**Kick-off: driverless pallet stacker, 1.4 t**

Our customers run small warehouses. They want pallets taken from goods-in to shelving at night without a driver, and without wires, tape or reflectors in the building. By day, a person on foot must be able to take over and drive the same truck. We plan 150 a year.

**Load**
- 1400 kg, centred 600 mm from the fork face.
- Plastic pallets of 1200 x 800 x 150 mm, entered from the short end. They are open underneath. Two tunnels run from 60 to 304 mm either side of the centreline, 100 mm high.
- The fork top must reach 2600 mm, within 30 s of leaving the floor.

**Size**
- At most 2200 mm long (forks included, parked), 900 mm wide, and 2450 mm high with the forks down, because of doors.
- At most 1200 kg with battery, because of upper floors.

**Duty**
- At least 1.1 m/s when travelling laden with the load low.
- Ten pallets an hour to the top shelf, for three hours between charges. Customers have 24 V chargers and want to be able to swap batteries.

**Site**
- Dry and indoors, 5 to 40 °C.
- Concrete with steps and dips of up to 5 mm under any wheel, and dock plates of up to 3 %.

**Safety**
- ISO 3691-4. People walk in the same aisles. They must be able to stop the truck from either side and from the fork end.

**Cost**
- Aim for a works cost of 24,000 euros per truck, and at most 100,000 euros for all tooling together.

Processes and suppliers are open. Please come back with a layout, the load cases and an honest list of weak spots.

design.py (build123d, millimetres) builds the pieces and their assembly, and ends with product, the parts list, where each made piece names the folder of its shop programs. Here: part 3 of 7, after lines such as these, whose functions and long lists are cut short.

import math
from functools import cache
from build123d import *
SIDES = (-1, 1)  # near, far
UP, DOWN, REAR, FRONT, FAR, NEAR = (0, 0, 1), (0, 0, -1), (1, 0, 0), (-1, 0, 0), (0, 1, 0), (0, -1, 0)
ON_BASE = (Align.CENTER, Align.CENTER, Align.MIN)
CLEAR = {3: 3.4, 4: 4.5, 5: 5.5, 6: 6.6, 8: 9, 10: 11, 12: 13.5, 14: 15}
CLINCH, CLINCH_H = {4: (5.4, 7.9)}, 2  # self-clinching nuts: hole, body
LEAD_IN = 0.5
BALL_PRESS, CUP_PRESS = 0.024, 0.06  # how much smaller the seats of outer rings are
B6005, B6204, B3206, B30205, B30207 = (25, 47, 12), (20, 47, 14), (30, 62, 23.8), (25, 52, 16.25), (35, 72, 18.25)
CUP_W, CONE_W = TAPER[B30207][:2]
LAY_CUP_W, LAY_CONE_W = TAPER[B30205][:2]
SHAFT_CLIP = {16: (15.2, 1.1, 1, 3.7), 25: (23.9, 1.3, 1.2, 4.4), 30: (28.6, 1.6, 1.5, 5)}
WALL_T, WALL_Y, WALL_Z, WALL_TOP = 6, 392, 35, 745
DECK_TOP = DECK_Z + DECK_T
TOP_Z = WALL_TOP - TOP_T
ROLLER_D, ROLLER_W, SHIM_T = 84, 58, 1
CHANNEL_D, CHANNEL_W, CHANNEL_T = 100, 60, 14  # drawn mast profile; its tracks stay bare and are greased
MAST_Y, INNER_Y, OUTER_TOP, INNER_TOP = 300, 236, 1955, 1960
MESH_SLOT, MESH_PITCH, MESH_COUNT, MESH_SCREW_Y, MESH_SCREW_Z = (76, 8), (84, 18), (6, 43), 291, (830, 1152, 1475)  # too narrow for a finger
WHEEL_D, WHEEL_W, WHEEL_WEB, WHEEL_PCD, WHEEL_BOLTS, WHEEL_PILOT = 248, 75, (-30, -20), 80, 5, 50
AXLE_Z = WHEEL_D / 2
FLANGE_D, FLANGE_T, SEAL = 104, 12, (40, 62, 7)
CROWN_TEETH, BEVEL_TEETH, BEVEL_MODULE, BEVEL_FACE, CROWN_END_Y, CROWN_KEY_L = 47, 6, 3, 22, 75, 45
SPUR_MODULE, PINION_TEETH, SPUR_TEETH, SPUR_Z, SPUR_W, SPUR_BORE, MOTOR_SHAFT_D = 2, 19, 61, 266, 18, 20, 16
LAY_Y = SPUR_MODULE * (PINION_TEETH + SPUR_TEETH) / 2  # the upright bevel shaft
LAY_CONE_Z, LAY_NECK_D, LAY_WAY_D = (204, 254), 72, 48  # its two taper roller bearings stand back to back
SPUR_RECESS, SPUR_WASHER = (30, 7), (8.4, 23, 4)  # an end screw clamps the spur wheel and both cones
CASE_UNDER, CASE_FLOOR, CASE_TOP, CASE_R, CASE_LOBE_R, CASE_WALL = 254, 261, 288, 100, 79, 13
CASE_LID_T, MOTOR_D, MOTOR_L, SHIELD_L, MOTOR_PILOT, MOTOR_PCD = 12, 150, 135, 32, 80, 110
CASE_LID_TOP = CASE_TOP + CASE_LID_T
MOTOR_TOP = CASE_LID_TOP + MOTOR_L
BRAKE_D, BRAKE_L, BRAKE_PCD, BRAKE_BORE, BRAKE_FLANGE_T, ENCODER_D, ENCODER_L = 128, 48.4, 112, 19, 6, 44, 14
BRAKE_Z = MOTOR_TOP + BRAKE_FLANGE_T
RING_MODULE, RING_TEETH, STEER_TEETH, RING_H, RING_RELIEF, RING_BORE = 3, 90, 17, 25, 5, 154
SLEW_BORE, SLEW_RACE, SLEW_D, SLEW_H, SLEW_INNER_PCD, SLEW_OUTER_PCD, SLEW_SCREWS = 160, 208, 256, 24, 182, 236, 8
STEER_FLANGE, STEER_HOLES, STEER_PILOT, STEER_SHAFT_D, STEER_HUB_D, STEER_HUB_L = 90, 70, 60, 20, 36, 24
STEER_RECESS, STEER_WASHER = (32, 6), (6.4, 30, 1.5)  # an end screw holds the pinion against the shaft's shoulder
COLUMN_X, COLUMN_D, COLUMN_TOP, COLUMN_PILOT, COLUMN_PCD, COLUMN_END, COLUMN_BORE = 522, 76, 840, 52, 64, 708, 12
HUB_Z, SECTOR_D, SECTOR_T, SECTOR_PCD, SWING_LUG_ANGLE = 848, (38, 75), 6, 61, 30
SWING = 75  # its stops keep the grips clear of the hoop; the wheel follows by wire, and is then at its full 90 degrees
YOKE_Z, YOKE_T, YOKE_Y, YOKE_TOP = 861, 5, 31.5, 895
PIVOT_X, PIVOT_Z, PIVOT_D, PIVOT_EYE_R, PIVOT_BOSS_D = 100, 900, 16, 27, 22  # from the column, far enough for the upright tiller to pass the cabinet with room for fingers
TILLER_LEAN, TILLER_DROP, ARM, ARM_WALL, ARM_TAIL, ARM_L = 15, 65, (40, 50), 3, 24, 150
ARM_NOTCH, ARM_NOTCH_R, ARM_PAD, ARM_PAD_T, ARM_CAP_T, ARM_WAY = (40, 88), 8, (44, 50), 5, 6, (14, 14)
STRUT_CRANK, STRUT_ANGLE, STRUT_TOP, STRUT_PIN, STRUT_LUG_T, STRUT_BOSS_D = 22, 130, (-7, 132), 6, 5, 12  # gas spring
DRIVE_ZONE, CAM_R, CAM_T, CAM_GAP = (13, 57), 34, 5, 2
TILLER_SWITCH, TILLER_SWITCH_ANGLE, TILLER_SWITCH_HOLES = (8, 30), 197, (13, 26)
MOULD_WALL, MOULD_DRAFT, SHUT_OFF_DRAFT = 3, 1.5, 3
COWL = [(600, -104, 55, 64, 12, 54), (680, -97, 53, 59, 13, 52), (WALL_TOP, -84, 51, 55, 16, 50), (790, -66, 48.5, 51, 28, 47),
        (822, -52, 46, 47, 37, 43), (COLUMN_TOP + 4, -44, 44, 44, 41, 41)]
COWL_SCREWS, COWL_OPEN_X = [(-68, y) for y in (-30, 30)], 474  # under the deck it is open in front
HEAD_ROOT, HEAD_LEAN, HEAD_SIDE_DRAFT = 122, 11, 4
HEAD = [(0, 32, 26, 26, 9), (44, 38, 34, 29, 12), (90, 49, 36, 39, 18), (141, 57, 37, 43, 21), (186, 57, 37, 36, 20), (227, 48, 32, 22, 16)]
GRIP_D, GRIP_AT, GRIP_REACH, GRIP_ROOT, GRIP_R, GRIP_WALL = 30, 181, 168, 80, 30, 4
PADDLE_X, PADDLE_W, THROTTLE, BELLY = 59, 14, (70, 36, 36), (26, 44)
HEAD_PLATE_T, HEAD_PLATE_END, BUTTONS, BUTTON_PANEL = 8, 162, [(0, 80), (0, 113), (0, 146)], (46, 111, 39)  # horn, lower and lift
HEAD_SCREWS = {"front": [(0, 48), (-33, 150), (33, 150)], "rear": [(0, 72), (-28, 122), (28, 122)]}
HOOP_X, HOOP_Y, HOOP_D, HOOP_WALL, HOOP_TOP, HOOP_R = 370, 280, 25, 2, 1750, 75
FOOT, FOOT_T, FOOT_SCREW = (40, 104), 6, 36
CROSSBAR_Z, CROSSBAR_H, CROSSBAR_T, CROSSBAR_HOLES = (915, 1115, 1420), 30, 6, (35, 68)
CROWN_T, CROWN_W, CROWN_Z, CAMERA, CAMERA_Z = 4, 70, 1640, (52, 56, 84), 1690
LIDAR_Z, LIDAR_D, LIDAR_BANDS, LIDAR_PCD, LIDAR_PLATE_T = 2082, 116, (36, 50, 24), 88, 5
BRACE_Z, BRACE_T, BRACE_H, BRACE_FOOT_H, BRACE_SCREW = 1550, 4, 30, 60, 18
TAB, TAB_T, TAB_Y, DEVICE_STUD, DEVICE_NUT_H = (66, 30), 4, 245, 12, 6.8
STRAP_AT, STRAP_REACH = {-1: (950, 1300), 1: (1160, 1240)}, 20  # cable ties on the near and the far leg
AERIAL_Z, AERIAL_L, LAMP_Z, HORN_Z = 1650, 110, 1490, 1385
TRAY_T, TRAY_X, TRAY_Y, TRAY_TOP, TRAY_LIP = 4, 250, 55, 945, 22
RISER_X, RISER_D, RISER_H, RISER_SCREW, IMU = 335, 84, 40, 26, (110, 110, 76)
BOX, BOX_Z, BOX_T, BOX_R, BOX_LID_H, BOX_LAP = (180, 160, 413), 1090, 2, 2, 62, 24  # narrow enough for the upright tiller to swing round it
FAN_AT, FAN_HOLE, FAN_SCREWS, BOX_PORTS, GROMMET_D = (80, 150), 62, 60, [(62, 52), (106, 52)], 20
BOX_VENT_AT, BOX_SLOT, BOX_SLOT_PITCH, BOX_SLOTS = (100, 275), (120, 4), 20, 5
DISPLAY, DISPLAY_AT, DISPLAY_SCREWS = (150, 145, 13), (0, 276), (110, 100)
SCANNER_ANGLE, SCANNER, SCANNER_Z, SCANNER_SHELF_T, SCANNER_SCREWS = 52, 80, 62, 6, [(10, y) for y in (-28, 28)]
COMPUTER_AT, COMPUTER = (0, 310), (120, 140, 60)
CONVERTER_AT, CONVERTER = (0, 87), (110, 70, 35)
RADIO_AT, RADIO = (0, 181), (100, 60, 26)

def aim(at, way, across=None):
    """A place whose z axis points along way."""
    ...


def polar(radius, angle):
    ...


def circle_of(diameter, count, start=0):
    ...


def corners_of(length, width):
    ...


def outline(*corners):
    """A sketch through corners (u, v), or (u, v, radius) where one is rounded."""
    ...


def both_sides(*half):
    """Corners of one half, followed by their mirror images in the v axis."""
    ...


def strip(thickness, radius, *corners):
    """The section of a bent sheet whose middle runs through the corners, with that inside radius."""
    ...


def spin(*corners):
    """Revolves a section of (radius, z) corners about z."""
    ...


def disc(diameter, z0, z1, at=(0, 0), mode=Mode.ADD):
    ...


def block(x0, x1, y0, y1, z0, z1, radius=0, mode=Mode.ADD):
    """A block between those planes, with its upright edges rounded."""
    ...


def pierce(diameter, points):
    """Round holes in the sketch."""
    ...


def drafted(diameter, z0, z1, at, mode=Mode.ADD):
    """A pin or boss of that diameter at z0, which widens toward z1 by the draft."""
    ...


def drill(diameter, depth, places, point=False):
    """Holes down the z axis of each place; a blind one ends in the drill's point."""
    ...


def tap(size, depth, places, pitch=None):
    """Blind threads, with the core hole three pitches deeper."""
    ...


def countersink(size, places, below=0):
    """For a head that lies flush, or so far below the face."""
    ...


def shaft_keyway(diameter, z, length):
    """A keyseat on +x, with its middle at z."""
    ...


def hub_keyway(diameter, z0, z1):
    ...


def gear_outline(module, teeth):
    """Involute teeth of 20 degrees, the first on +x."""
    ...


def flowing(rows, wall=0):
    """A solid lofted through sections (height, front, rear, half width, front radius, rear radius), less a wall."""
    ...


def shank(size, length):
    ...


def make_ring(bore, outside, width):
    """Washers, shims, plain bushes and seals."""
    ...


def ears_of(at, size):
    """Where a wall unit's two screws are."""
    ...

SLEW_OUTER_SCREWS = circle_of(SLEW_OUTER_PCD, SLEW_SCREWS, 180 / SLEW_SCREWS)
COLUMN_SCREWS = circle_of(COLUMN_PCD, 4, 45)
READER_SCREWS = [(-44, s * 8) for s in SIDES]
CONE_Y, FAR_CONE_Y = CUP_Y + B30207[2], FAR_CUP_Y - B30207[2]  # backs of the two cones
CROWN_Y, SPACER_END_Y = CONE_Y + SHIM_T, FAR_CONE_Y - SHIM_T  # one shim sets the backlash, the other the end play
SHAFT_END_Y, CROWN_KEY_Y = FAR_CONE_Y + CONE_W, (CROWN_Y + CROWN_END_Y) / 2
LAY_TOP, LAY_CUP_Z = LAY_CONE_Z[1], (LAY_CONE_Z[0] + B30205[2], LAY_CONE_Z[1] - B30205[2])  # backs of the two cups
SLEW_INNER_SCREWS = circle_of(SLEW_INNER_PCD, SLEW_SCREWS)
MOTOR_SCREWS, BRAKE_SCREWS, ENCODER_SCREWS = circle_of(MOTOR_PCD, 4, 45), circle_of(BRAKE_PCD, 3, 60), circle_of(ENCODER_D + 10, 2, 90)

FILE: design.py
WHEEL_HOLES, SHAFT_WASHER_T = circle_of(WHEEL_PCD, WHEEL_BOLTS), 4
SEAL_LAND = [(SEAL[0] / 2, WHEEL_WEB[1] + FLANGE_T - 2), (SEAL[0] / 2, CONE_Y - CONE_W - 1), (SEAL[0] / 2 - LEAD_IN, CONE_Y - CONE_W)]


@cache
def make_wheel_shaft():
    pilot, flange, r, face, shoulder = WHEEL_PILOT / 2 - 0.05, FLANGE_D / 2, B30207[0] / 2, WHEEL_WEB[1], CONE_Y - CONE_W
    with BuildPart() as shaft:
        spin((0, face - 10), (pilot - 1, face - 10), (pilot, face - 9), (pilot, face), (flange - LEAD_IN, face), (flange, face + LEAD_IN), (flange, face + FLANGE_T - 2),
             *SEAL_LAND, (r, shoulder), (r, SHAFT_END_Y - 1.2), (r - 1, SHAFT_END_Y - 0.2), (0, SHAFT_END_Y - 0.2))
        drill(10, FLANGE_T, [aim((x, y, face), DOWN) for x, y in WHEEL_HOLES])
        tap(10, 20, [(0, 0, SHAFT_END_Y - 0.2)])
        shaft_keyway(B30207[0], CROWN_KEY_Y, CROWN_KEY_L)
    return shaft.part


@cache
def make_shaft_washer():
    with BuildPart() as washer:
        disc(SEAL[0] + 2, 0, SHAFT_WASHER_T)
        chamfer(washer.edges().filter_by(GeomType.CIRCLE), LEAD_IN)
        disc(CLEAR[10], 0, SHAFT_WASHER_T, mode=Mode.SUBTRACT)
    return washer.part


def sleeve(bore, outside, length):
    with BuildPart() as tube:
        add(make_ring(bore, outside, length))
        chamfer(tube.edges().filter_by(GeomType.CIRCLE), LEAD_IN)
    return tube.part


@cache
def make_crown_spacer():
    return sleeve(B30207[0] + 0.2, 46, SPACER_END_Y - CROWN_END_Y)


@cache
def make_lay_spacer():
    return sleeve(B30205[0] + 0.2, 32, LAY_CONE_Z[1] - LAY_CONE_Z[0] - 2 * LAY_CONE_W)


@cache
def make_shaft_seal():
    bore, outside, width = SEAL
    with BuildPart() as seal:  # DIN 3760
        spin((bore / 2 + 1, 0), (outside / 2, 0), (outside / 2, width), (outside / 2 - 2, width), (outside / 2 - 2, 2), (bore / 2 + 3, 2), (bore / 2 + 3, width - 1), (bore / 2, width - 1), (bore / 2, 3))
    return seal.part


CROWN_R, BEVEL_R = BEVEL_MODULE * CROWN_TEETH / 2, BEVEL_MODULE * BEVEL_TEETH / 2
BEVEL_SLOPE = BEVEL_TEETH / CROWN_TEETH


@cache
def make_crown_wheel():
    toe, bore = CROWN_R - BEVEL_FACE, B30207[0] / 2
    with BuildPart() as crown:
        spin((bore, CROWN_Y), (24, CROWN_Y), (28, CROWN_Y + 6), (28, LAY_Y - 26, 4), (CROWN_R - 4, LAY_Y - 22), (CROWN_R, LAY_Y - 18), (CROWN_R, LAY_Y - BEVEL_R),
             (toe, LAY_Y - toe * BEVEL_SLOPE), (toe - 3, LAY_Y - 15), (28, LAY_Y - 15), (28, CROWN_END_Y), (bore, CROWN_END_Y))
        hub_keyway(B30207[0], CROWN_Y, CROWN_END_Y)
    return crown.part


SPUR_TOP, LAY_KEY_L = SPUR_Z + SPUR_W, 20
LAY_SHOULDER_Z, SPUR_HUB_Z = LAY_CONE_Z[0] - SHIM_T, LAY_TOP + SHIM_T  # one shim sets the pinion's depth, the other takes up the rest
LAY_KEY_Z, SPUR_SEAT_Z = SPUR_HUB_Z + LAY_KEY_L / 2, SPUR_TOP - SPUR_RECESS[1]
LAY_END_Z, LAY_THREAD_L = SPUR_SEAT_Z - 0.3, 18


def clip_end(diameter, z):
    """Corners of a shaft's section, from the circlip groove that starts at z to the end just above."""
    groove, slot, _, _ = SHAFT_CLIP[diameter]
    r = diameter / 2
    return (r, z), (groove / 2, z), (groove / 2, z + slot), (r, z + slot), (r, z + slot + 1.6), (0, z + slot + 1.6)


@cache
def make_bevel_pinion():
    toe, heel, r = CROWN_R - BEVEL_FACE, AXLE_Z + CROWN_R, B30205[0] / 2
    with BuildPart() as pinion:
        spin((0, AXLE_Z + toe), (toe * BEVEL_SLOPE - 0.1, AXLE_Z + toe), (BEVEL_R - 0.1, heel), (BEVEL_R - 0.1, heel + 2), (r + 3, heel + 7), (r + 3, LAY_SHOULDER_Z),
             (r, LAY_SHOULDER_Z), (r, LAY_TOP - 0.2), (SPUR_BORE / 2, LAY_TOP - 0.2), (SPUR_BORE / 2, LAY_END_Z - LEAD_IN), (SPUR_BORE / 2 - LEAD_IN, LAY_END_Z), (0, LAY_END_Z))
        shaft_keyway(SPUR_BORE, LAY_KEY_Z, LAY_KEY_L)
        drill(8, LAY_THREAD_L, [(0, 0, LAY_END_Z)])  # tapped centre, DIN 332
    return pinion.part


@cache
def make_spur_wheel():
    with BuildPart() as gear:
        extrude(Plane.XY.offset(SPUR_Z) * gear_outline(SPUR_MODULE, SPUR_TEETH), SPUR_W, dir=UP)
        disc(33, SPUR_HUB_Z, SPUR_Z)
        disc(SPUR_BORE, SPUR_HUB_Z, SPUR_TOP, mode=Mode.SUBTRACT)
        hub_keyway(SPUR_BORE, SPUR_HUB_Z, SPUR_TOP)
        disc(SPUR_RECESS[0], SPUR_SEAT_Z, SPUR_TOP, mode=Mode.SUBTRACT)
    return gear.part


PINION_Z, PINION_TOP, MOTOR_KEY_L = SPUR_Z - 1, SPUR_TOP + 1, 16


@cache
def make_motor_pinion():
    with BuildPart() as gear:
        extrude(Plane.XY.offset(PINION_Z) * gear_outline(SPUR_MODULE, PINION_TEETH), PINION_TOP - PINION_Z, dir=UP)
        disc(MOTOR_SHAFT_D, PINION_Z, PINION_TOP, mode=Mode.SUBTRACT)
        hub_keyway(MOTOR_SHAFT_D, PINION_Z, PINION_TOP)
    return gear.part

@cache
def make_ring_gear():
    with BuildPart() as gear:
        extrude(Plane.XY.offset(RING_RELIEF) * gear_outline(RING_MODULE, RING_TEETH), RING_H - RING_RELIEF, dir=UP)
        disc(2 * CASE_R, 0, RING_RELIEF)
        spin((0, RING_H), (SLEW_BORE / 2 - 0.1, RING_H), (SLEW_BORE / 2 - 0.1, RING_H + 3.5), (SLEW_BORE / 2 - 0.6, RING_H + 4), (0, RING_H + 4))
        disc(RING_BORE, 0, RING_H + 4, mode=Mode.SUBTRACT)
        drill(CLEAR[8], RING_H, [(x, y, RING_H) for x, y in SLEW_INNER_SCREWS])
    return gear.part


STEER_Z, STEER_W, STEER_KEY_L = CASE_LID_TOP + RING_RELIEF - 1, RING_H - RING_RELIEF + 2, 32
STEER_L = STEER_W + STEER_HUB_L
STEER_END_Z, STEER_KEY_Z = STEER_Z + STEER_RECESS[1], STEER_Z + (STEER_RECESS[1] + STEER_L) / 2


@cache
def make_steering_pinion():
    with BuildPart() as gear:
        extrude(gear_outline(RING_MODULE, STEER_TEETH), STEER_W, dir=UP)
        disc(STEER_HUB_D, STEER_W, STEER_L)
        disc(STEER_SHAFT_D, 0, STEER_L, mode=Mode.SUBTRACT)
        hub_keyway(STEER_SHAFT_D, 0, STEER_L)
        disc(STEER_RECESS[0], 0, STEER_RECESS[1], mode=Mode.SUBTRACT)
    return gear.part


SLEW_SINK = 8.6


def slew_race(gap):
    r = SLEW_RACE / 2 + gap
    return (r, SLEW_H / 2 - 4), (r + 4.5, SLEW_H / 2 + 0.5), (r, SLEW_H / 2 + 5)


@cache
def make_slewing_inner_ring():
    with BuildPart() as ring:  # with its balls
        spin((SLEW_BORE / 2, 0), (SLEW_RACE / 2, 0), *slew_race(0), (SLEW_RACE / 2, SLEW_H), (SLEW_BORE / 2, SLEW_H))
        drill(CLEAR[8], SLEW_H, [(x, y, SLEW_H) for x, y in SLEW_INNER_SCREWS])
        drill(14, SLEW_SINK, [(x, y, SLEW_H) for x, y in SLEW_INNER_SCREWS])
    return ring.part


@cache
def make_slewing_outer_ring():
    with BuildPart() as ring:
        spin((SLEW_D / 2, 1), (SLEW_RACE / 2 + 0.05, 1), *slew_race(0.05), (SLEW_RACE / 2 + 0.05, SLEW_H + 1), (SLEW_D / 2, SLEW_H + 1))
        drill(8, SLEW_H, [(x, y, SLEW_H + 1) for x, y in SLEW_OUTER_SCREWS])
    return ring.part


WHEEL_RIM = 200


@cache
def make_drive_tyre():
    w = WHEEL_W / 2
    with BuildPart() as tyre:
        spin((WHEEL_RIM / 2, -w), (WHEEL_D / 2, 2 - w, 5), (WHEEL_D / 2, w - 2, 5), (WHEEL_RIM / 2, w))
    return tyre.part


@cache
def make_drive_wheel_centre():
    w, rim = WHEEL_W / 2, WHEEL_RIM / 2
    with BuildPart() as centre:
        spin((WHEEL_PILOT / 2, WHEEL_WEB[0]), (rim - 14, WHEEL_WEB[0]), (rim - 9, -w), (rim, -w), (rim, w), (rim - 7, w), (rim - 9, WHEEL_WEB[1], 8), (WHEEL_PILOT / 2, WHEEL_WEB[1]))
        drill(CLEAR[10], WHEEL_WEB[1] - WHEEL_WEB[0], [(x, y, WHEEL_WEB[1]) for x, y in WHEEL_HOLES])
    return centre.part


ROTOR_D, ROTOR_Z, JOURNAL_D = 80, (CASE_LID_TOP + 26, MOTOR_TOP - SHIELD_L - 6), 20
SHIELD_Z, TERMINAL_X, TERMINAL_Y = MOTOR_TOP - SHIELD_L, 66, (-20, 0, 20)
BRAKE_HUB_L, BRAKE_KEY_L = 20, 14


@cache
def make_traction_stator():
    with BuildPart() as stator:
        disc(MOTOR_D, CASE_LID_TOP, SHIELD_Z)
        disc(MOTOR_PILOT - 0.04, CASE_LID_TOP - 5, CASE_LID_TOP)
        disc(JOURNAL_D + 0.04, CASE_LID_TOP - 5, SHIELD_Z, mode=Mode.SUBTRACT)
        disc(ROTOR_D + 0.8, ROTOR_Z[0] - 0.1, SHIELD_Z, mode=Mode.SUBTRACT)
        drill(8, 18, [aim((x, y, CASE_LID_TOP), DOWN) for x, y in MOTOR_SCREWS])
    return stator.part


@cache
def make_traction_shield():
    with BuildPart() as shield:
        disc(MOTOR_D, SHIELD_Z, MOTOR_TOP)
        chamfer(shield.edges().filter_by(GeomType.CIRCLE).sort_by(Axis.Z)[-1], 3)
        disc(JOURNAL_D + 0.04, SHIELD_Z, MOTOR_TOP, mode=Mode.SUBTRACT)
        block(TERMINAL_X, MOTOR_D, -MOTOR_D, MOTOR_D, SHIELD_Z + 4, MOTOR_TOP, mode=Mode.SUBTRACT)
        with Locations(*[aim((TERMINAL_X, y, SHIELD_Z + SHIELD_L / 2), REAR) for y in TERMINAL_Y]):
            Cylinder(4, 6, align=ON_BASE)
        drill(6, 16, [(x, y, MOTOR_TOP) for x, y in BRAKE_SCREWS])
    return shield.part


@cache
def make_traction_rotor():
    r, journal, brake = MOTOR_SHAFT_D / 2, JOURNAL_D / 2, BRAKE_BORE / 2
    with BuildPart() as rotor:
        spin(*[(u, 2 * PINION_Z - z) for u, z in clip_end(MOTOR_SHAFT_D, PINION_Z)[::-1]], (r, PINION_TOP), (journal, PINION_TOP), (journal, ROTOR_Z[0]), (ROTOR_D / 2, ROTOR_Z[0]),
             (ROTOR_D / 2, ROTOR_Z[1]), (journal + 4, ROTOR_Z[1]), (journal + 4, SHIELD_Z - 0.1), (journal, SHIELD_Z - 0.1), (journal, BRAKE_Z), (brake, BRAKE_Z),
             (brake, BRAKE_Z + BRAKE_HUB_L + 2), (4, BRAKE_Z + BRAKE_HUB_L + 2), (4, BRAKE_Z + BRAKE_L + 4), (0, BRAKE_Z + BRAKE_L + 4))
        shaft_keyway(MOTOR_SHAFT_D, (PINION_Z + PINION_TOP) / 2, MOTOR_KEY_L)
        shaft_keyway(BRAKE_BORE, BRAKE_Z + BRAKE_HUB_L / 2, BRAKE_KEY_L)
    return rotor.part


BRAKE_DISC_T, BRAKE_PLATE_T, BRAKE_GAP = 9, 7, 0.2


@cache
def make_brake_flange():  # the disc's lower friction face
    with BuildPart() as flange:
        add(make_ring(50, BRAKE_D, BRAKE_FLANGE_T))
        drill(6.4, BRAKE_FLANGE_T, [(x, y, BRAKE_FLANGE_T) for x, y in BRAKE_SCREWS])
    return flange.part


@cache
def make_brake_body():
    plate = BRAKE_DISC_T + BRAKE_PLATE_T
    with BuildPart() as body:
        disc(BRAKE_D, BRAKE_DISC_T + 0.05, plate)
        disc(BRAKE_D, plate + BRAKE_GAP, BRAKE_L)
        for at in BRAKE_SCREWS:
            disc(10, 0, BRAKE_L, at)
        disc(36, 0, BRAKE_HUB_L + 0.3, mode=Mode.SUBTRACT)
        disc(22, 0, BRAKE_L, mode=Mode.SUBTRACT)
        drill(6.4, BRAKE_L, [(x, y, BRAKE_L) for x, y in BRAKE_SCREWS])
        drill(3, 8, [(x, y, BRAKE_L) for x, y in ENCODER_SCREWS])
    return body.part


@cache
def make_brake_disc():
    with BuildPart() as rotor:
        disc(BRAKE_PCD - 14, 0.05, BRAKE_DISC_T)
        disc(34, 0, BRAKE_HUB_L)
        disc(BRAKE_BORE, 0, BRAKE_HUB_L, mode=Mode.SUBTRACT)
        disc(36, 0, 0.05, mode=Mode.SUBTRACT)
        hub_keyway(BRAKE_BORE, 0, BRAKE_HUB_L)
    return rotor.part


@cache
def make_traction_encoder():
    with BuildPart() as encoder:
        with BuildSketch():
            SlotOverall(ENCODER_D + 20, 12, rotation=90)
            pierce(CLEAR[3], ENCODER_SCREWS)
        extrude(amount=3)
        disc(ENCODER_D, 0, ENCODER_L)
        disc(10, 0, 5, mode=Mode.SUBTRACT)
    return encoder.part


STEER_FLANGE_T, STEER_BOX_L, STEER_MOTOR_L, STEER_SHAFT_END = 10, 90, 196, STEER_END_Z + 0.2 - DECK_TOP


@cache
def make_steering_motor():
    half = STEER_FLANGE / 2
    with BuildPart() as case:
        block(-half, half, -half, half, 0, STEER_FLANGE_T, 9)
        disc(STEER_PILOT - 0.03, -4, 0)
        disc(80, STEER_FLANGE_T, STEER_BOX_L)
        block(-30, 30, -30, 30, STEER_BOX_L, STEER_MOTOR_L - 24, 8)
        disc(56, STEER_MOTOR_L - 24, STEER_MOTOR_L)
        block(-38, -30, -16, 16, STEER_MOTOR_L - 62, STEER_MOTOR_L - 28, 2)
        disc(STEER_SHAFT_D + 5.05, -4, 30, mode=Mode.SUBTRACT)
        disc(50.1, 12, 30, mode=Mode.SUBTRACT)
        drill(CLEAR[6], STEER_FLANGE_T, [(x, y, STEER_FLANGE_T) for x, y in corners_of(STEER_HOLES, STEER_HOLES)])
    return case.part


@cache
def make_steering_output():
    end, shoulder = STEER_SHAFT_END, STEER_Z + STEER_L - DECK_TOP
    with BuildPart() as shaft:
        disc(STEER_SHAFT_D, end, shoulder)
        disc(STEER_SHAFT_D + 5, shoulder, 12.05)
        disc(50, 12.05, 29.95)
        shaft_keyway(STEER_SHAFT_D, STEER_KEY_Z - DECK_TOP, STEER_KEY_L)
        drill(6, 16, [aim((0, 0, end), DOWN)])  # tapped centre, DIN 332
    return shaft.part


# ---------------------------------------------------------------- tiller

LOW_BEARING_Z, HIGH_BEARING_Z = WALL_TOP, COLUMN_TOP - B6005[2]
SECTOR_SCREWS = [polar(SECTOR_PCD / 2, 180 + 50 * k) for k in (-1, 0, 1)]
ANGLE_RING_Z, ANGLE_RING, ANGLE_DIMPLE = COLUMN_END + 6, (41, 12), (4.1, 1.7)
ANGLE_SCREW, DIMPLE = (aim((-d / 2, 0, ANGLE_RING_Z + ANGLE_RING[1] / 2), FRONT) for d in (ANGLE_RING[0], B6005[0]))  # it faces the cowl's open front


@cache
def make_column_housing():
    r, pilot, seat, end = COLUMN_D / 2, COLUMN_PILOT / 2, (B6005[1] - BALL_PRESS) / 2, TOP_Z + 3
    with BuildPart() as housing:
        spin((seat + LEAD_IN, end), (pilot - LEAD_IN, end), (pilot, end + LEAD_IN), (pilot, WALL_TOP), (r, WALL_TOP), (r, COLUMN_TOP - LEAD_IN), (r - LEAD_IN, COLUMN_TOP),
             (seat + LEAD_IN, COLUMN_TOP), (seat, COLUMN_TOP - LEAD_IN), (seat, HIGH_BEARING_Z), (seat - 3, HIGH_BEARING_Z), (seat - 3, LOW_BEARING_Z + B6005[2]),
             (seat, LOW_BEARING_Z + B6005[2]), (seat, end + LEAD_IN))
        tap(6, 14, [aim((x, y, WALL_TOP), DOWN) for x, y in COLUMN_SCREWS])
        tap(5, 11, [(x, y, COLUMN_TOP) for x, y in SECTOR_SCREWS])
    return housing.part


@cache
def make_column_shaft():
    groove, slot, _, _ = SHAFT_CLIP[B6005[0]]
    r, hub, bore = B6005[0] / 2, COLUMN_D / 2, COLUMN_BORE / 2
    with BuildPart() as shaft:
        spin((bore, COLUMN_END), (r - 1, COLUMN_END), (r, COLUMN_END + 1), (r, LOW_BEARING_Z - slot), (groove / 2, LOW_BEARING_Z - slot), (groove / 2, LOW_BEARING_Z), (r, LOW_BEARING_Z),
             (r, COLUMN_TOP), (r + 3, COLUMN_TOP), (r + 3, HUB_Z), (hub, HUB_Z), (hub, YOKE_Z - LEAD_IN), (hub - LEAD_IN, YOKE_Z), (bore, YOKE_Z))
        drill(*ANGLE_DIMPLE, [DIMPLE], point=True)  # the angle ring's set screw seats here, and fixes its height and its zero
    return shaft.part


@cache
def make_column_spacer():
    return sleeve(B6005[0] + 0.2, 31, HIGH_BEARING_Z - LOW_BEARING_Z - B6005[2])


def sector(middle, angle):
    """A plate's piece of the ring round the column."""
    with BuildSketch() as ring:
        Circle(SECTOR_D[1] / 2)
        Circle(SECTOR_D[0] / 2, mode=Mode.SUBTRACT)
        add(outline((0, 0), *[polar(2 * COLUMN_D, middle + k * angle / 2) for k in (-1, 0, 1)]), mode=Mode.INTERSECT)
    extrude(ring.sketch, SECTOR_T, dir=UP)


@cache
def make_stop_sector():
    with BuildPart() as stop:
        sector(180, 360 - 2 * SWING - SWING_LUG_ANGLE)
        drill(CLEAR[5], SECTOR_T, [(x, y, SECTOR_T) for x, y in SECTOR_SCREWS])
        countersink(5, [(x, y, SECTOR_T) for x, y in SECTOR_SCREWS])
    return stop.part


@cache
def make_swing_lug():
    with BuildPart() as lug:
        sector(0, SWING_LUG_ANGLE)
    return lug.part


@cache
def make_angle_ring():
    with BuildPart() as ring:
        disc(ANGLE_RING[0], ANGLE_RING_Z, ANGLE_RING_Z + ANGLE_RING[1])
        disc(B6005[0] + 0.04, ANGLE_RING_Z, ANGLE_RING_Z + ANGLE_RING[1], mode=Mode.SUBTRACT)
        drill(4, ANGLE_RING[0] / 2, [ANGLE_SCREW])
    return ring.part


@cache
def make_angle_reader():
    with BuildPart() as reader:
        block(-49, -ANGLE_RING[0] / 2 - 1, -13, 13, ANGLE_RING_Z - 2, TOP_Z, 2)
        drill(CLEAR[4], 30, [(x, y, TOP_Z) for x, y in READER_SCREWS])
    return reader.part


COWL_FOOT, COWL_TOP, COWL_SEAT = COWL[0][0], COWL[-1][0], WALL_TOP + MOULD_WALL


def cowl_hollows():
    """Its inside, the way for the column, and the part that the housing takes up."""
    front, fall = COWL_OPEN_X - COLUMN_X, (WALL_TOP - COWL_FOOT + 1) * math.tan(math.radians(SHUT_OFF_DRAFT))
    with BuildPart() as hollows:
        add(flowing(COWL, MOULD_WALL))
        block(-120, 100, -100, 100, COWL_TOP - MOULD_WALL, COWL_TOP + 1, mode=Mode.SUBTRACT)
        for at in COWL_SCREWS:
            drafted(16, WALL_TOP, COWL_TOP, at, Mode.SUBTRACT)
            disc(CLEAR[5], WALL_TOP - 1, COWL_SEAT, at)
        drafted(COLUMN_D + 1, COWL_TOP + 1, COWL_TOP - 2 * MOULD_WALL, (0, 0))
        extrude(Plane.XZ * outline((-120, COWL_FOOT - 1), (front + fall, COWL_FOOT - 1), (front, WALL_TOP), (-120, WALL_TOP)), 100, both=True)
    return hollows.part


def cowl_counterbores():
    with BuildPart() as pins:
        for at in COWL_SCREWS:
            drafted(10, COWL_SEAT, COWL_TOP, at)
    return pins.part


@cache
def make_column_cowl():
    with BuildPart() as cowl:
        add(flowing(COWL))
        add([cowl_hollows(), cowl_counterbores()], mode=Mode.SUBTRACT)
    return cowl.part


# A second pin across the yoke meets the pad on the arm: its top when the arm is upright, its tail when the arm is pulled down
ARM_STOP = polar(((ARM[0] + PIVOT_D) / 2 + ARM_PAD_T) / math.cos(math.radians(TILLER_DROP / 2)), 180 - TILLER_LEAN - TILLER_DROP / 2)
STRUT_FOOT = polar(STRUT_CRANK, 90 - STRUT_ANGLE)  # both from the pivot
YOKE_FRONT, YOKE_END, CAP_END, CAP_SCREW = -24, PIVOT_X + 25, PIVOT_X - 43, (35, 872)
YOKE_FLOOR, CAP_Y = YOKE_Z + YOKE_T, YOKE_Y + 3.6
TILLER_SWITCH_AT, *TILLER_SWITCH_SCREWS = [(PIVOT_X + x, PIVOT_Z + z) for x, z in (polar(CAM_R + CAM_GAP + back, TILLER_SWITCH_ANGLE) for back in (0, *TILLER_SWITCH_HOLES))]


@cache
def make_yoke_floor():
    with BuildPart() as floor:
        block(YOKE_FRONT, YOKE_END, YOKE_T - YOKE_Y, YOKE_Y - YOKE_T, YOKE_Z, YOKE_FLOOR)
        disc(18, YOKE_Z, YOKE_FLOOR, mode=Mode.SUBTRACT)
    return floor.part


@cache
def make_yoke_cheek():
    stop = PIVOT_X + ARM_STOP[0], PIVOT_Z + ARM_STOP[1]
    with BuildPart() as cheek:
        with BuildSketch():
            add(outline((YOKE_FRONT, YOKE_Z), (YOKE_END, YOKE_Z, 4), (YOKE_END, PIVOT_Z + PIVOT_EYE_R - 3, PIVOT_EYE_R), (stop[0] - 14, stop[1] + 20, 14),
                        (stop[0] - 15, YOKE_TOP, 2), (YOKE_FRONT, YOKE_TOP, 5)))
            pierce(PIVOT_D, [(PIVOT_X, PIVOT_Z), stop])
            pierce(4, [CAP_SCREW])
            pierce(CLEAR[3], TILLER_SWITCH_SCREWS)  # used in the far cheek, and hidden by the cap
        extrude(amount=YOKE_T / 2, both=True)
        countersink(3, [aim((x, z, -YOKE_T / 2), DOWN) for x, z in TILLER_SWITCH_SCREWS])
    return cheek.part


@cache
def make_strut_lug():
    with BuildPart() as lug:
        with BuildSketch():
            Circle(7.5)
            add(outline(*both_sides((7.5, YOKE_FLOOR - PIVOT_Z - STRUT_FOOT[1]), (7.5, 0))))
            Circle(STRUT_PIN / 2 + 0.05, mode=Mode.SUBTRACT)
        extrude(amount=STRUT_LUG_T / 2, both=True)
    return lug.part


def cap_body(inset):
    y = CAP_Y - inset
    with BuildPart() as body:
        with BuildSketch(Plane.XY.offset(HUB_Z - 2 - inset)) as plan:
            Circle(COWL[-1][3] - inset)
            add(outline((0, -y), (CAP_END + 20, -y), (CAP_END + 20, y), (0, y)))
            fillet([v for v in plan.vertices() if 0 < v.X < CAP_END], 8 + inset)
        extrude(amount=YOKE_TOP + 8 - HUB_Z)
        fillet(body.faces().sort_by(Axis.Z)[-1].edges(), 6 - inset)
    return body.part


@cache
def make_yoke_cap():
    with BuildPart() as cap:
        add(cap_body(0))
        add(cap_body(3.5), mode=Mode.SUBTRACT)
        extrude(Plane.XZ * outline((CAP_END, PIVOT_Z + 10), (CAP_END, HUB_Z - 3, 14), (0, HUB_Z - 3), (0, HUB_Z - 10), (2 * CAP_END, HUB_Z - 10), (2 * CAP_END, PIVOT_Z + 10)),
                COLUMN_D, both=True, mode=Mode.SUBTRACT)
        drill(CLEAR[4], 2 * COLUMN_D, [aim((CAP_SCREW[0], COLUMN_D, CAP_SCREW[1]), FAR)])
    return cap.part


@cache
def make_tiller_arm():
    x, y = ARM[0] / 2, ARM[1] / 2
    with BuildPart() as arm:  # the origin is the pivot
        block(-x, x, -y, y, -ARM_TAIL, ARM_L + x, 2 * ARM_WALL)
        block(ARM_WALL - x, x - ARM_WALL, ARM_WALL - y, y - ARM_WALL, -ARM_TAIL, ARM_L + x, ARM_WALL, Mode.SUBTRACT)
        with BuildSketch(Plane.YZ):
            with Locations((0, -ARM_TAIL)):
                RectangleRounded(ARM_NOTCH[0], 2 * ARM_NOTCH[1], ARM_NOTCH_R)
        extrude(amount=x, mode=Mode.SUBTRACT)
        drill(PIVOT_BOSS_D + 0.1, ARM[1], [aim((0, y, 0), FAR)])
        drill(STRUT_BOSS_D + 0.1, ARM[1], [aim((STRUT_TOP[0], y, STRUT_TOP[1]), FAR)])
        split(bisect_by=Plane((0, 0, ARM_L), z_dir=Vector(UP).rotate(Axis.Y, HEAD_LEAN)), keep=Keep.BOTTOM)
    return arm.part


@cache
def make_arm_pad():
    with BuildPart() as pad:
        with BuildSketch():
            RectangleRounded(*ARM_PAD, 1)
        extrude(amount=ARM_PAD_T)
    return pad.part


@cache
def make_tiller_cam():
    last = polar(CAM_R, TILLER_SWITCH_ANGLE + TILLER_LEAN + DRIVE_ZONE[1])
    first = polar(CAM_R, TILLER_SWITCH_ANGLE + TILLER_LEAN + DRIVE_ZONE[0])
    with BuildPart() as cam:
        with BuildSketch():
            Circle(CAM_R)
            add(outline((first[0] + 2, -ARM_TAIL), (last[0], -ARM_TAIL), (last[0], -2 * CAM_R), (first[0] + 2, -2 * CAM_R)), mode=Mode.INTERSECT)
        extrude(amount=CAM_T)
    return cam.part


@cache
def make_tiller_switch():  # its face is on x = 0
    side, length = TILLER_SWITCH
    with BuildPart() as switch:
        block(0, length, -side / 2, side / 2, 0, side)
        drill(3, side, [(x, 0, side) for x in TILLER_SWITCH_HOLES])
    return switch.part


@cache
def make_arm_cap():
    with BuildPart() as cap:
        with BuildSketch():
            RectangleRounded(*ARM, 2 * ARM_WALL)
            with Locations(*[(ARM_WAY[0] + 6, s * ARM_WAY[1]) for s in SIDES]):
                SlotOverall(20, 8, mode=Mode.SUBTRACT)  # for the head's lead, and for the belly switch's own
        extrude(amount=ARM_CAP_T)
    return cap.part


BUSH_D, BUSH_L, BOSS_L = PIVOT_D + 2, 12, ARM[1] + 0.6


@cache
def make_pivot_boss():
    return sleeve(BUSH_D, PIVOT_BOSS_D, BOSS_L)


@cache
def make_pivot_bush():
    with BuildPart() as bush:
        spin((PIVOT_D / 2 + 0.01, 1), (12, 1), (12, 0), (BUSH_D / 2, 0), (BUSH_D / 2, 1 - BUSH_L), (PIVOT_D / 2 + 0.01, 1 - BUSH_L))
    return bush.part


@cache
def make_pivot_pin():
    groove, slot, _, _ = SHAFT_CLIP[PIVOT_D]
    r, z = PIVOT_D / 2 - 0.02, -2 * YOKE_Y - 0.2
    with BuildPart() as pin:
        spin((0, 3), (r + 3, 3), (r + 4, 2), (r + 4, 0), (r, 0), (r, z), (groove / 2, z), (groove / 2, z - slot), (r, z - slot), (r, z - 3), (r - LEAD_IN, z - 3.5), (0, z - 3.5))
    return pin.part


STRUT_EYE_T = 6
STRUT_GRIP, STRUT_BOSS_L = STRUT_EYE_T + STRUT_LUG_T + 0.6, (ARM[1] - STRUT_EYE_T - 1) / 2


@cache
def make_strut_boss():  # a pair keeps the gas spring's eye in the middle of the arm
    with BuildPart() as boss:
        disc(STRUT_BOSS_D, 0, STRUT_BOSS_L)
        chamfer(boss.edges().filter_by(GeomType.CIRCLE), LEAD_IN)
        disc(STRUT_PIN, 0, STRUT_BOSS_L, mode=Mode.SUBTRACT)
    return boss.part


@cache
def make_strut_pin():
    r, z = STRUT_PIN / 2, -STRUT_GRIP
    with BuildPart() as pin:
        spin((0, 2), (r + 2, 2), (r + 2, 0), (r, 0), (r, z), (2.5, z), (2.5, z - 0.8), (r, z - 0.8), (r, z - 2.2), (r - 0.3, z - 2.5), (0, z - 2.5))
    return pin.part


def strut_eye():
    """An eye about z, with its neck along +x."""
    disc(12, -STRUT_EYE_T / 2, STRUT_EYE_T / 2)
    block(0, 17, -4.5, 4.5, -STRUT_EYE_T / 2, STRUT_EYE_T / 2)
    disc(STRUT_PIN + 0.1, -STRUT_EYE_T, STRUT_EYE_T, mode=Mode.SUBTRACT)


@cache
def make_strut_tube():
    with BuildPart() as tube:
        strut_eye()
        with Locations(aim((16, 0, 0), REAR)):
            Cylinder(7.5, 70, align=ON_BASE)
        drill(6.1, 64, [aim((86, 0, 0), REAR)])
    return tube.part


@cache
def make_strut_rod():
    with BuildPart() as rod:
        strut_eye()
        with Locations(aim((16, 0, 0), REAR)):
            Cylinder(2.99, 66, align=ON_BASE)
    return rod.part


HEAD_TOP, GRIP_END, HEAD_PLATE_START = HEAD[-1][0], PADDLE_X + PADDLE_W + 0.2, (ARM_L - HEAD_ROOT) * math.cos(math.radians(HEAD_LEAN)) + ARM_CAP_T
THROTTLE_SHAFT, THROTTLE_END, THROTTLE_SCREWS = 8, GRIP_END + 6, [(x, HEAD_PLATE_END - 8) for x in (-9, 9)]
GRIP_PATH = [(GRIP_END - 2, GRIP_AT), (GRIP_REACH, GRIP_AT), (GRIP_REACH - 24, GRIP_ROOT + 26), (26, GRIP_ROOT)]
GRIP_SCREWS = [(s * x, y) for s in SIDES for x, y in ((105, GRIP_AT), (GRIP_REACH - 16, GRIP_AT - 50), (85, GRIP_ROOT + 13))]
PANEL_MIDDLE = (BUTTONS[0][1] + BUTTONS[-1][1]) / 2


@cache
def make_head_plate():
    with BuildPart() as plate:
        with BuildSketch():
            add(outline(*both_sides((ARM[1] / 2, HEAD_PLATE_START), (ARM[1] / 2, 60, 20), (42, 125, 20), (42, HEAD_PLATE_END, 6))))
            pierce(5, HEAD_SCREWS["front"] + HEAD_SCREWS["rear"])
            pierce(4, THROTTLE_SCREWS)
            pierce(16, [(0, 95)])  # for the leads of the buttons
        extrude(amount=HEAD_PLATE_T / 2, both=True)
    return plate.part


def drafted_end(at, way):
    """Cuts off what lies beyond a plane across the parting, which leans inward by the draft."""
    split(bisect_by=Plane(at, z_dir=Vector(way) + Vector(UP) * math.tan(math.radians(SHUT_OFF_DRAFT))), keep=Keep.BOTTOM)


def grip(wall):
    with BuildPart() as loop:
        with BuildLine() as path:
            FilletPolyline(*GRIP_PATH, radius=GRIP_R)
        with BuildSketch(Plane((*GRIP_PATH[0], 0), z_dir=REAR)):
            Circle(GRIP_D / 2 - wall)
        sweep(path=path.line)
        block(0, GRIP_END + wall + 1, GRIP_AT - GRIP_D, GRIP_AT + GRIP_D, -GRIP_D, GRIP_D, mode=Mode.SUBTRACT)
        with Locations(aim((GRIP_END + wall + 1, GRIP_AT, 0), FRONT)):
            Cone(GRIP_D / 2 - wall, THROTTLE_SHAFT / 2 - 1, 1, align=ON_BASE)
        mirror(about=Plane.YZ)
    return loop.part


@cache
def head_body(shell, wall=0):
    """The outside of the front or rear shell, or its inside if a wall is given. The inside reaches below the parting."""
    sections = []
    for y, half, front, rear, radius in HEAD:
        high, slope = (front if shell == "front" else rear) - wall, math.tan(math.radians(HEAD_SIDE_DRAFT))
        sections.append(Plane.XZ.offset(-y) * outline(*both_sides((half - wall + 20 * slope, -20), (half - wall - high * slope, high, radius - wall))))
    with BuildPart() as body:
        loft(sections)
        split(bisect_by=Plane.XY.offset(-1))
        drafted_end((0, HEAD_TOP - 0.5 - wall, 0), FAR)
        drafted_end((0, 0.5 if wall else 1, 0), NEAR)
        add(grip(GRIP_WALL if wall else 0))
        if shell == "front":
            with BuildSketch(Plane.XY.offset(BUTTON_PANEL[2] - wall)):
                with Locations((0, PANEL_MIDDLE)):
                    RectangleRounded(BUTTON_PANEL[0] - 2 * wall, BUTTON_PANEL[1] - 2 * wall, 12 - wall)
            extrude(amount=-8, taper=-20)
        split(bisect_by=Plane.XY.offset(-0.5 * bool(wall)))
    return body.part


def head_hollows(shell):
    """Its inside between the bosses, and the holes and notches in its walls."""
    seat, notch = HEAD_PLATE_T / 2, BELLY[1] / 2 + 0.2
    with BuildPart() as hollows:
        add(head_body(shell, MOULD_WALL))
        for at in HEAD_SCREWS[shell]:
            drafted(14.5, seat, 50, at, Mode.SUBTRACT)
            disc(CLEAR[5], 0, seat + MOULD_WALL, at)
        for at in GRIP_SCREWS:
            drafted(7.5 if shell == "front" else 12.5, 0, GRIP_D, at, Mode.SUBTRACT)
            drafted(*((2.6, GRIP_D / 2 - MOULD_WALL, -0.4) if shell == "front" else (3.9, MOULD_WALL, -0.4)), at)
        for at in BUTTONS if shell == "front" else ():
            disc(PANEL_THREAD + 0.3, 20, 50, at)
        with BuildSketch(Plane.YZ):
            with Locations((GRIP_AT, 0)):
                Circle(THROTTLE_SHAFT / 2 + 0.3)
        extrude(amount=THROTTLE_END, both=True)
        extrude(Plane.XZ.offset(-HEAD_TOP) * outline(*both_sides((notch + 0.7, -0.4), (notch, BELLY[0] / 2 + 0.2))), 8, both=True)
    return hollows.part


def head_counterbores(shell):
    with BuildPart() as pins:
        for at in HEAD_SCREWS[shell]:
            drafted(9.5, HEAD_PLATE_T / 2 + MOULD_WALL, 50, at)
        for at in GRIP_SCREWS if shell == "rear" else ():
            drafted(7.5, MOULD_WALL, GRIP_D, at)
    return pins.part


def head_shell(shell):
    with BuildPart() as moulding:
        add(head_body(shell))
        add([head_hollows(shell), head_counterbores(shell)], mode=Mode.SUBTRACT)
    return moulding.part


@cache
def make_front_head_shell():
    return head_shell("front")


@cache
def make_rear_head_shell():
    return head_shell("rear")


@cache
def make_throttle_unit():
    with BuildPart() as unit:
        with Locations((0, GRIP_AT)):
            Box(*THROTTLE)
        block(-16, 16, HEAD_PLATE_END - 15, GRIP_AT, HEAD_PLATE_T / 2, HEAD_PLATE_T / 2 + 4, 3)
        drill(THROTTLE_SHAFT, THROTTLE[0], [aim((THROTTLE[0] / 2, GRIP_AT, 0), REAR)])
        drill(CLEAR[4], 4, [(x, y, HEAD_PLATE_T / 2 + 4) for x, y in THROTTLE_SCREWS])
    return unit.part


@cache
def make_throttle_shaft():
    with BuildPart() as shaft:
        disc(THROTTLE_SHAFT, -THROTTLE_END, THROTTLE_END)
        for s in SIDES:
            block(3, 5, -5, 5, *sorted((s * PADDLE_X, s * THROTTLE_END)), mode=Mode.SUBTRACT)
    return shaft.part


@cache
def make_thumb_paddle():
    with BuildPart() as paddle:
        with BuildSketch():
            Circle(GRIP_D / 2 + 3)
            add(outline((-36, 14, 3), (-36, 4, 3), (-8, -12), (8, -12), (36, 4, 3), (36, 14, 3), (0, 6)))
            with BuildSketch(mode=Mode.SUBTRACT):
                Circle(THROTTLE_SHAFT / 2 + 0.15)
                add(outline((3.15, -5), (5, -5), (5, 5), (3.15, 5)), mode=Mode.SUBTRACT)
        extrude(amount=PADDLE_W / 2, both=True)
    return paddle.part


BUTTON_DEEP = 20


@cache
def make_lift_button():
    with BuildPart() as button:
        spin((0, -BUTTON_DEEP), (8, -BUTTON_DEEP), (8, -PANEL_NECK), (PANEL_THREAD / 2, -PANEL_NECK), (PANEL_THREAD / 2, 0), (COLLAR[0] / 2, 0), (COLLAR[0] / 2, 3, 1.2),
             (11, 3), (11, 2), (10.5, 2), (10.5, 4.5, 1.5), (0, 4.5))
    return button.part


@cache
def make_belly_switch():
    x, y, wall = BELLY[0] / 2, BELLY[1] / 2, MOULD_WALL + 1
    with BuildPart() as switch:  # its two flanges grip the wall of both shells
        block(-x, x, -y, y, -wall - 12, 2)
        for z in (0, -wall - 2):
            block(-x - 3, x + 3, -y - 3, y + 3, z, z + 2, 3)
    return switch.part


@cache
def make_belly_pad():
    with BuildPart() as pad:
        add(flowing([(2, -31, 21, 44, 16, 16), (11, -30, 19, 42, 16, 16), (19, -24, 12, 34, 14, 14), (24, -16, 3, 22, 9, 9)]))
    return pad.part


# ---------------------------------------------------------------- automation kit

HOOP_Z, HOOP_BACK, HOOP_FRONT = WALL_TOP + FOOT_T, HOOP_X + HOOP_D / 2, HOOP_X - HOOP_D / 2
POST_Z = HOOP_TOP + HOOP_D / 2 + CROWN_T
LIDAR_POST_L = LIDAR_Z - LIDAR_PLATE_T - POST_Z
LIDAR_SCREWS, CAMERA_SCREWS = circle_of(LIDAR_PCD, 4, 45), [(s * 16, CAMERA_Z + t * 26) for s, t in ((-1, -1), (1, 1))]
VENT = 6


@cache
def make_hoop():
    with BuildPart() as hoop:
        with BuildLine() as path:
            FilletPolyline((0, -HOOP_Y, HOOP_Z), (0, -HOOP_Y, HOOP_TOP), (0, HOOP_Y, HOOP_TOP), (0, HOOP_Y, HOOP_Z), radius=HOOP_R)
        with BuildSketch(Plane((0, -HOOP_Y, HOOP_Z))):
            Circle(HOOP_D / 2)
            Circle(HOOP_D / 2 - HOOP_WALL, mode=Mode.SUBTRACT)
        sweep(path=path.line)
    return hoop.part


@cache
def make_hoop_foot():
    with BuildPart() as foot:
        with BuildSketch():
            RectangleRounded(*FOOT, 8)
            pierce(CLEAR[8], [(0, s * FOOT_SCREW) for s in SIDES])
            Circle(VENT, mode=Mode.SUBTRACT)
        extrude(amount=FOOT_T)
    return foot.part


@cache
def make_crossbar():
    with BuildPart() as bar:
        with BuildSketch():
            RectangleRounded(2 * HOOP_Y + 16, CROSSBAR_H, 3)
            pierce(6, [(s * y, 0) for s in SIDES for y in CROSSBAR_HOLES])
        extrude(amount=CROSSBAR_T)
    return bar.part


@cache
def make_crown_bracket():
    x, z = -(HOOP_D + CROWN_T) / 2, POST_Z - CROWN_T / 2
    with BuildPart() as bracket:
        extrude(Plane.XZ * strip(CROWN_T, CROWN_T, (x, CROWN_Z), (x, z), (24, z)), CROWN_W / 2, both=True)
        drill(CLEAR[4], CROWN_T, [aim((-HOOP_D / 2, y, z), REAR) for y, z in CAMERA_SCREWS])
    return bracket.part


@cache
def make_lidar_post():
    with BuildPart() as post:
        disc(HOOP_D, 0, LIDAR_POST_L)
        disc(HOOP_D - 2 * HOOP_WALL, 0, LIDAR_POST_L, mode=Mode.SUBTRACT)
    return post.part


@cache
def make_lidar_plate():
    with BuildPart() as plate:
        with BuildSketch():
            Circle(LIDAR_D / 2 + 2)
            pierce(CLEAR[5], LIDAR_SCREWS)
            Circle(VENT, mode=Mode.SUBTRACT)
        extrude(amount=LIDAR_PLATE_T)
    return plate.part


@cache
def make_mast_brace():
    x, y = BRACE_T / 2, HOOP_Y - (HOOP_D + BRACE_T) / 2
    end = HOOP_X + 10 - CHANNEL_D
    with BuildPart() as brace:
        extrude(strip(BRACE_T, BRACE_T, (x, MAST_Y), (x, y), (end, y)), BRACE_FOOT_H / 2, both=True)
        with BuildSketch(Plane.XZ):
            add(outline((0, -BRACE_FOOT_H / 2), (85, -BRACE_FOOT_H / 2, 5), (100, -BRACE_H / 2, 5), (end, -BRACE_H / 2, 3), (end, BRACE_H / 2, 3), (100, BRACE_H / 2, 5),
                        (85, BRACE_FOOT_H / 2, 5), (0, BRACE_FOOT_H / 2)))
        extrude(amount=MAST_Y, both=True, mode=Mode.INTERSECT)
        drill(CLEAR[6], BRACE_T, [aim((BRACE_T, MESH_SCREW_Y, s * BRACE_SCREW), REAR) for s in SIDES])
    return brace.part


@cache
def make_device_tab():
    with BuildPart() as tab:
        with BuildSketch():
            with Locations((TAB[0] / 2 - 18, 0)):
                RectangleRounded(*TAB, 5)
            Circle(CLEAR[8] / 2, mode=Mode.SUBTRACT)
        extrude(amount=TAB_T / 2, both=True)
    return tab.part

@cache
def make_cable_tie():
    with BuildPart() as tie:  # round a leg of the hoop at the origin, and the leads beside it
        with BuildSketch():
            with Locations((0, STRAP_REACH / 2)):
                SlotCenterToCenter(STRAP_REACH, HOOP_D + 2.6, rotation=90)
                SlotCenterToCenter(STRAP_REACH, HOOP_D, rotation=90, mode=Mode.SUBTRACT)
        extrude(amount=2.4, both=True)
        block(-4, 4, STRAP_REACH + HOOP_D / 2, STRAP_REACH + HOOP_D / 2 + 5.6, -3.95, 3.95)
    return tie.part


@cache
def make_aerial():
    with BuildPart() as aerial:
        spin(*shank(8, DEVICE_STUD), (4, 0), (6.5, 0), (6.5, 22), (5, 26), (4.5, AERIAL_L, 3), (0, AERIAL_L))
    return aerial.part


@cache
def make_signal_lamp():
    with BuildPart() as lamp:
        spin(*shank(8, DEVICE_STUD), (4, 0), (19, 0), (19, 14), (17, 14), (17, 36, 8), (0, 36))
    return lamp.part


@cache
def make_horn():
    with BuildPart() as horn:
        spin(*shank(8, DEVICE_STUD), (4, 0), (18, 0), (18, 34, 2), (5, 34), (3, 30), (0, 30))
    return horn.part


@cache
def make_lidar_base():
    with BuildPart() as base:
        spin((0, 0), (LIDAR_D / 2, 0, 2), (LIDAR_D / 2, LIDAR_BANDS[0], 3), (0, LIDAR_BANDS[0]))
        with Locations(aim((4 - LIDAR_D / 2, 0, 16), FRONT)):
            Cylinder(7, 14, align=ON_BASE)
        drill(5, 10, [aim((x, y, 0), DOWN) for x, y in LIDAR_SCREWS])
    return base.part


@cache
def make_lidar_window():
    with BuildPart() as window:
        disc(LIDAR_D - 8, LIDAR_BANDS[0], sum(LIDAR_BANDS[:2]))
    return window.part


@cache
def make_lidar_cap():
    with BuildPart() as cap:
        spin((0, sum(LIDAR_BANDS[:2])), (LIDAR_D / 2 - 3, sum(LIDAR_BANDS[:2])), (LIDAR_D / 2 - 3, sum(LIDAR_BANDS), 9), (0, sum(LIDAR_BANDS)))
    return cap.part


@cache
def make_camera():
    deep, wide, high = CAMERA
    with BuildPart() as camera:  # looks along z
        block(-wide / 2, wide / 2, -high / 2, high / 2, 0, deep, 8)
        chamfer(camera.faces().sort_by(Axis.Z)[-1].edges(), 4)
        disc(30, deep, deep + 10, (0, -14))
        disc(22, deep + 7, deep + 10, (0, -14), Mode.SUBTRACT)
        drill(4, 9, [aim((y, z - CAMERA_Z, 0), DOWN) for y, z in CAMERA_SCREWS])
    return camera.part


RISER_SCREWS = [(0, s * RISER_SCREW) for s in SIDES]
IMU_OFFSET = 12


@cache
def make_sensor_tray():
    x, z, front = HOOP_BACK - TRAY_T / 2, TRAY_TOP - TRAY_T / 2, TRAY_X + TRAY_T / 2
    with BuildPart() as tray:
        extrude(Plane.XZ * strip(TRAY_T, TRAY_T, (x, CROSSBAR_Z[0] - CROSSBAR_H / 2), (x, z), (front, z), (front, TRAY_TOP - TRAY_LIP)), TRAY_Y, both=True)
        drill(CLEAR[6], TRAY_T, [aim((HOOP_BACK, s * CROSSBAR_HOLES[0], CROSSBAR_Z[0]), REAR) for s in SIDES])
        drill(CLEAR[5], TRAY_T, [(RISER_X + x, y, TRAY_TOP) for x, y in RISER_SCREWS])
    return tray.part


@cache
def make_sensor_riser():
    with BuildPart() as riser:
        disc(RISER_D, 0, RISER_H)
        chamfer(riser.edges().filter_by(GeomType.CIRCLE), 2)
        drill(CLEAR[5], RISER_H, [(x, y, RISER_H) for x, y in RISER_SCREWS])
    return riser.part


@cache
def make_inertial_unit():
    x, y, high = IMU[0] / 2, IMU[1] / 2, IMU[2]
    with BuildPart() as unit:
        block(IMU_OFFSET - x, IMU_OFFSET + x, -y, y, 0, high, 14)
        fillet(unit.faces().sort_by(Axis.Z)[-1].edges(), 5)
        with Locations(*[aim((IMU_OFFSET - x, 0, z), FRONT) for z in (20, 54)]):
            Cylinder(9, 20, align=ON_BASE)
        drill(5, 10, [aim((x, y, 0), DOWN) for x, y in RISER_SCREWS])
    return unit.part


BOX_MOUNTS = [(s * CROSSBAR_HOLES[1], z - BOX_Z) for s in SIDES for z in CROSSBAR_Z[1:]]
BOX_UNITS = [(COMPUTER_AT, COMPUTER), (CONVERTER_AT, CONVERTER), (RADIO_AT, RADIO)]
BOX_UNIT_SCREWS = [ear for at, size in BOX_UNITS for ear in ears_of(at, size)]
DOOR_H = BOX[2] + BOX_T - BOX_LID_H - 1
DOOR_SCREWS, BOX_LID_SCREWS = [(BOX[0] - 12, z) for z in (40, DOOR_H - 40)], [(x, BOX[2] - 30) for x in (30, BOX[0] - 30)]
FAN_HOLES = [(FAN_AT[0] + x, FAN_AT[1] + z) for x, z in corners_of(FAN_SCREWS, FAN_SCREWS)]
BOX_WAYS, BOX_WAY_D = [(80, -38), (80, 38)], 40
BOX_LIP_Z = BOX[2] - 18  # the lid's front flange ends above the computer's nut


def cabinet_vents():
    with BuildSketch() as vents:
        with Locations(BOX_VENT_AT):
            with GridLocations(BOX_SLOT_PITCH, 1, BOX_SLOTS, 1):
                SlotOverall(*BOX_SLOT, rotation=90)
    return vents.sketch


@cache
def make_cabinet_shell():
    deep, wide, high = BOX
    t, seam, relief = BOX_T / 2, wide / 2 - BOX_T, BOX_T + BOX_R + 2
    with BuildPart() as shell:
        extrude(Plane.XY.offset(relief) * strip(BOX_T, BOX_R, (deep, t - wide / 2), (t, t - wide / 2), (t, seam)), high - relief, dir=UP)
        extrude(Plane.XZ.offset(-seam) * strip(BOX_T, BOX_R, (t, relief + 10), (t, t), (deep, t)), seam + wide / 2 - relief, dir=NEAR)
        drill(CLEAR[6], BOX_T, [aim((BOX_T, y, z), REAR) for y, z in BOX_MOUNTS])
        drill(CLINCH[4][0], BOX_T, [aim((BOX_T, y, z), REAR) for y, z in BOX_UNIT_SCREWS])
        drill(BOX_WAY_D, BOX_T, [(x, y, BOX_T) for x, y in BOX_WAYS])
        with BuildSketch(Plane.XZ.offset(wide / 2)):
            add(cabinet_vents())
            with Locations(FAN_AT):
                Circle(FAN_HOLE / 2)
            with Locations(*FAN_HOLES, *DOOR_SCREWS, *BOX_LID_SCREWS):
                Circle(CLINCH[4][0] / 2)
            with Locations(*BOX_PORTS):
                Circle(GROMMET_D / 2)
        extrude(amount=-BOX_T, mode=Mode.SUBTRACT)
    return shell.part


@cache
def make_cabinet_side():  # the far side is welded on, as the brake can't fold so deep a U
    with BuildPart() as side:
        with BuildSketch(Plane.XZ.offset(-BOX[1] / 2)):
            Rectangle(BOX[0], BOX[2], align=(Align.MIN, Align.MIN))
            pierce(CLINCH[4][0], DOOR_SCREWS + BOX_LID_SCREWS)
            add(cabinet_vents(), mode=Mode.SUBTRACT)
        extrude(amount=BOX_T)
    return side.part


DOOR_X = BOX[0] + BOX_R + BOX_T  # outside of the door
DISPLAY_HOLES = [(DISPLAY_AT[0] + y, DISPLAY_AT[1] + z) for y, z in corners_of(*DISPLAY_SCREWS)]


@cache
def make_cabinet_door():
    x, y = DOOR_X - BOX_T / 2, (BOX[1] + BOX_T) / 2
    with BuildPart() as door:
        extrude(strip(BOX_T, BOX_R, (BOX[0] - BOX_LAP, -y), (x, -y), (x, y), (BOX[0] - BOX_LAP, y)), DOOR_H, dir=UP)
        drill(CLEAR[4], 2 * BOX[1], [aim((x, BOX[1], z), FAR) for x, z in DOOR_SCREWS])
        drill(CLEAR[4], BOX_T, [aim((DOOR_X, y, z), REAR) for y, z in DISPLAY_HOLES])
        drill(24, BOX_T, [aim((DOOR_X, *DISPLAY_AT), REAR)])
    return door.part


@cache
def make_cabinet_lid():
    top, low, y = BOX[2] + BOX_R + BOX_T / 2, DOOR_H + 1, (BOX[1] + BOX_T) / 2
    front, rear, relief = -BOX_T, DOOR_X + BOX_T, BOX_R + BOX_T / 2 + 1
    with BuildPart() as lid:
        extrude(Plane.YZ.offset(front + relief) * strip(BOX_T, BOX_R, (-y, low), (-y, top), (y, top), (y, low)), rear - front - 2 * relief, dir=REAR)
        extrude(Plane.XZ * strip(BOX_T, BOX_R, (front, BOX_LIP_Z), (front, top), (rear, top), (rear, low)), y - relief, both=True)
        drill(CLEAR[4], 2 * BOX[1], [aim((x, BOX[1], z), FAR) for x, z in BOX_LID_SCREWS])
    return lid.part


@cache
def make_display():
    wide, high, deep = DISPLAY
    with BuildPart() as display:
        block(-wide / 2, wide / 2, -high / 2, high / 2, 0, deep, 6)
        block(16 - wide / 2, wide / 2 - 16, 16 - high / 2, high / 2 - 16, deep - 1, deep, mode=Mode.SUBTRACT)
        drill(4, 8, [aim((y, z, 0), DOWN) for y, z in corners_of(*DISPLAY_SCREWS)])
    return display.part


FAN_FLANGE_T = 4


@cache
def make_filter_fan():
    half = FAN_SCREWS / 2 + 6
    with BuildPart() as fan:
        block(-half, half, -half, half, 0, FAN_FLANGE_T, 6)
        disc(FAN_HOLE - 1, -25, 0)
        with BuildSketch(Plane.XY.offset(FAN_FLANGE_T)):
            with PolarLocations(18, 10):
                SlotOverall(18, 4.5)
        extrude(amount=-30, mode=Mode.SUBTRACT)
        drill(CLEAR[4], FAN_FLANGE_T, [(x, y, FAN_FLANGE_T) for x, y in corners_of(FAN_SCREWS, FAN_SCREWS)])
    return fan.part


SCANNER_BASE_H, SCANNER_WINDOW_H = 42, 28


@cache
def make_scanner_base():
    half = SCANNER / 2
    with BuildPart() as base:
        extrude(outline((-half, -half, 5), (half, -half, 22), (half, half, 22), (-half, half, 5)), SCANNER_BASE_H, dir=UP)
        block(-half, -half + 10, -20, 20, SCANNER_BASE_H, SCANNER_BASE_H + SCANNER_WINDOW_H)
        extrude(Plane.XY.offset(SCANNER_BASE_H + SCANNER_WINDOW_H) * outline((-half, -half, 12), (half, -half, 36), (half, half, 36), (-half, half, 12)), 8, dir=UP)
        drill(5, 12, [aim((x, y, 0), DOWN) for x, y in SCANNER_SCREWS])
    return base.part
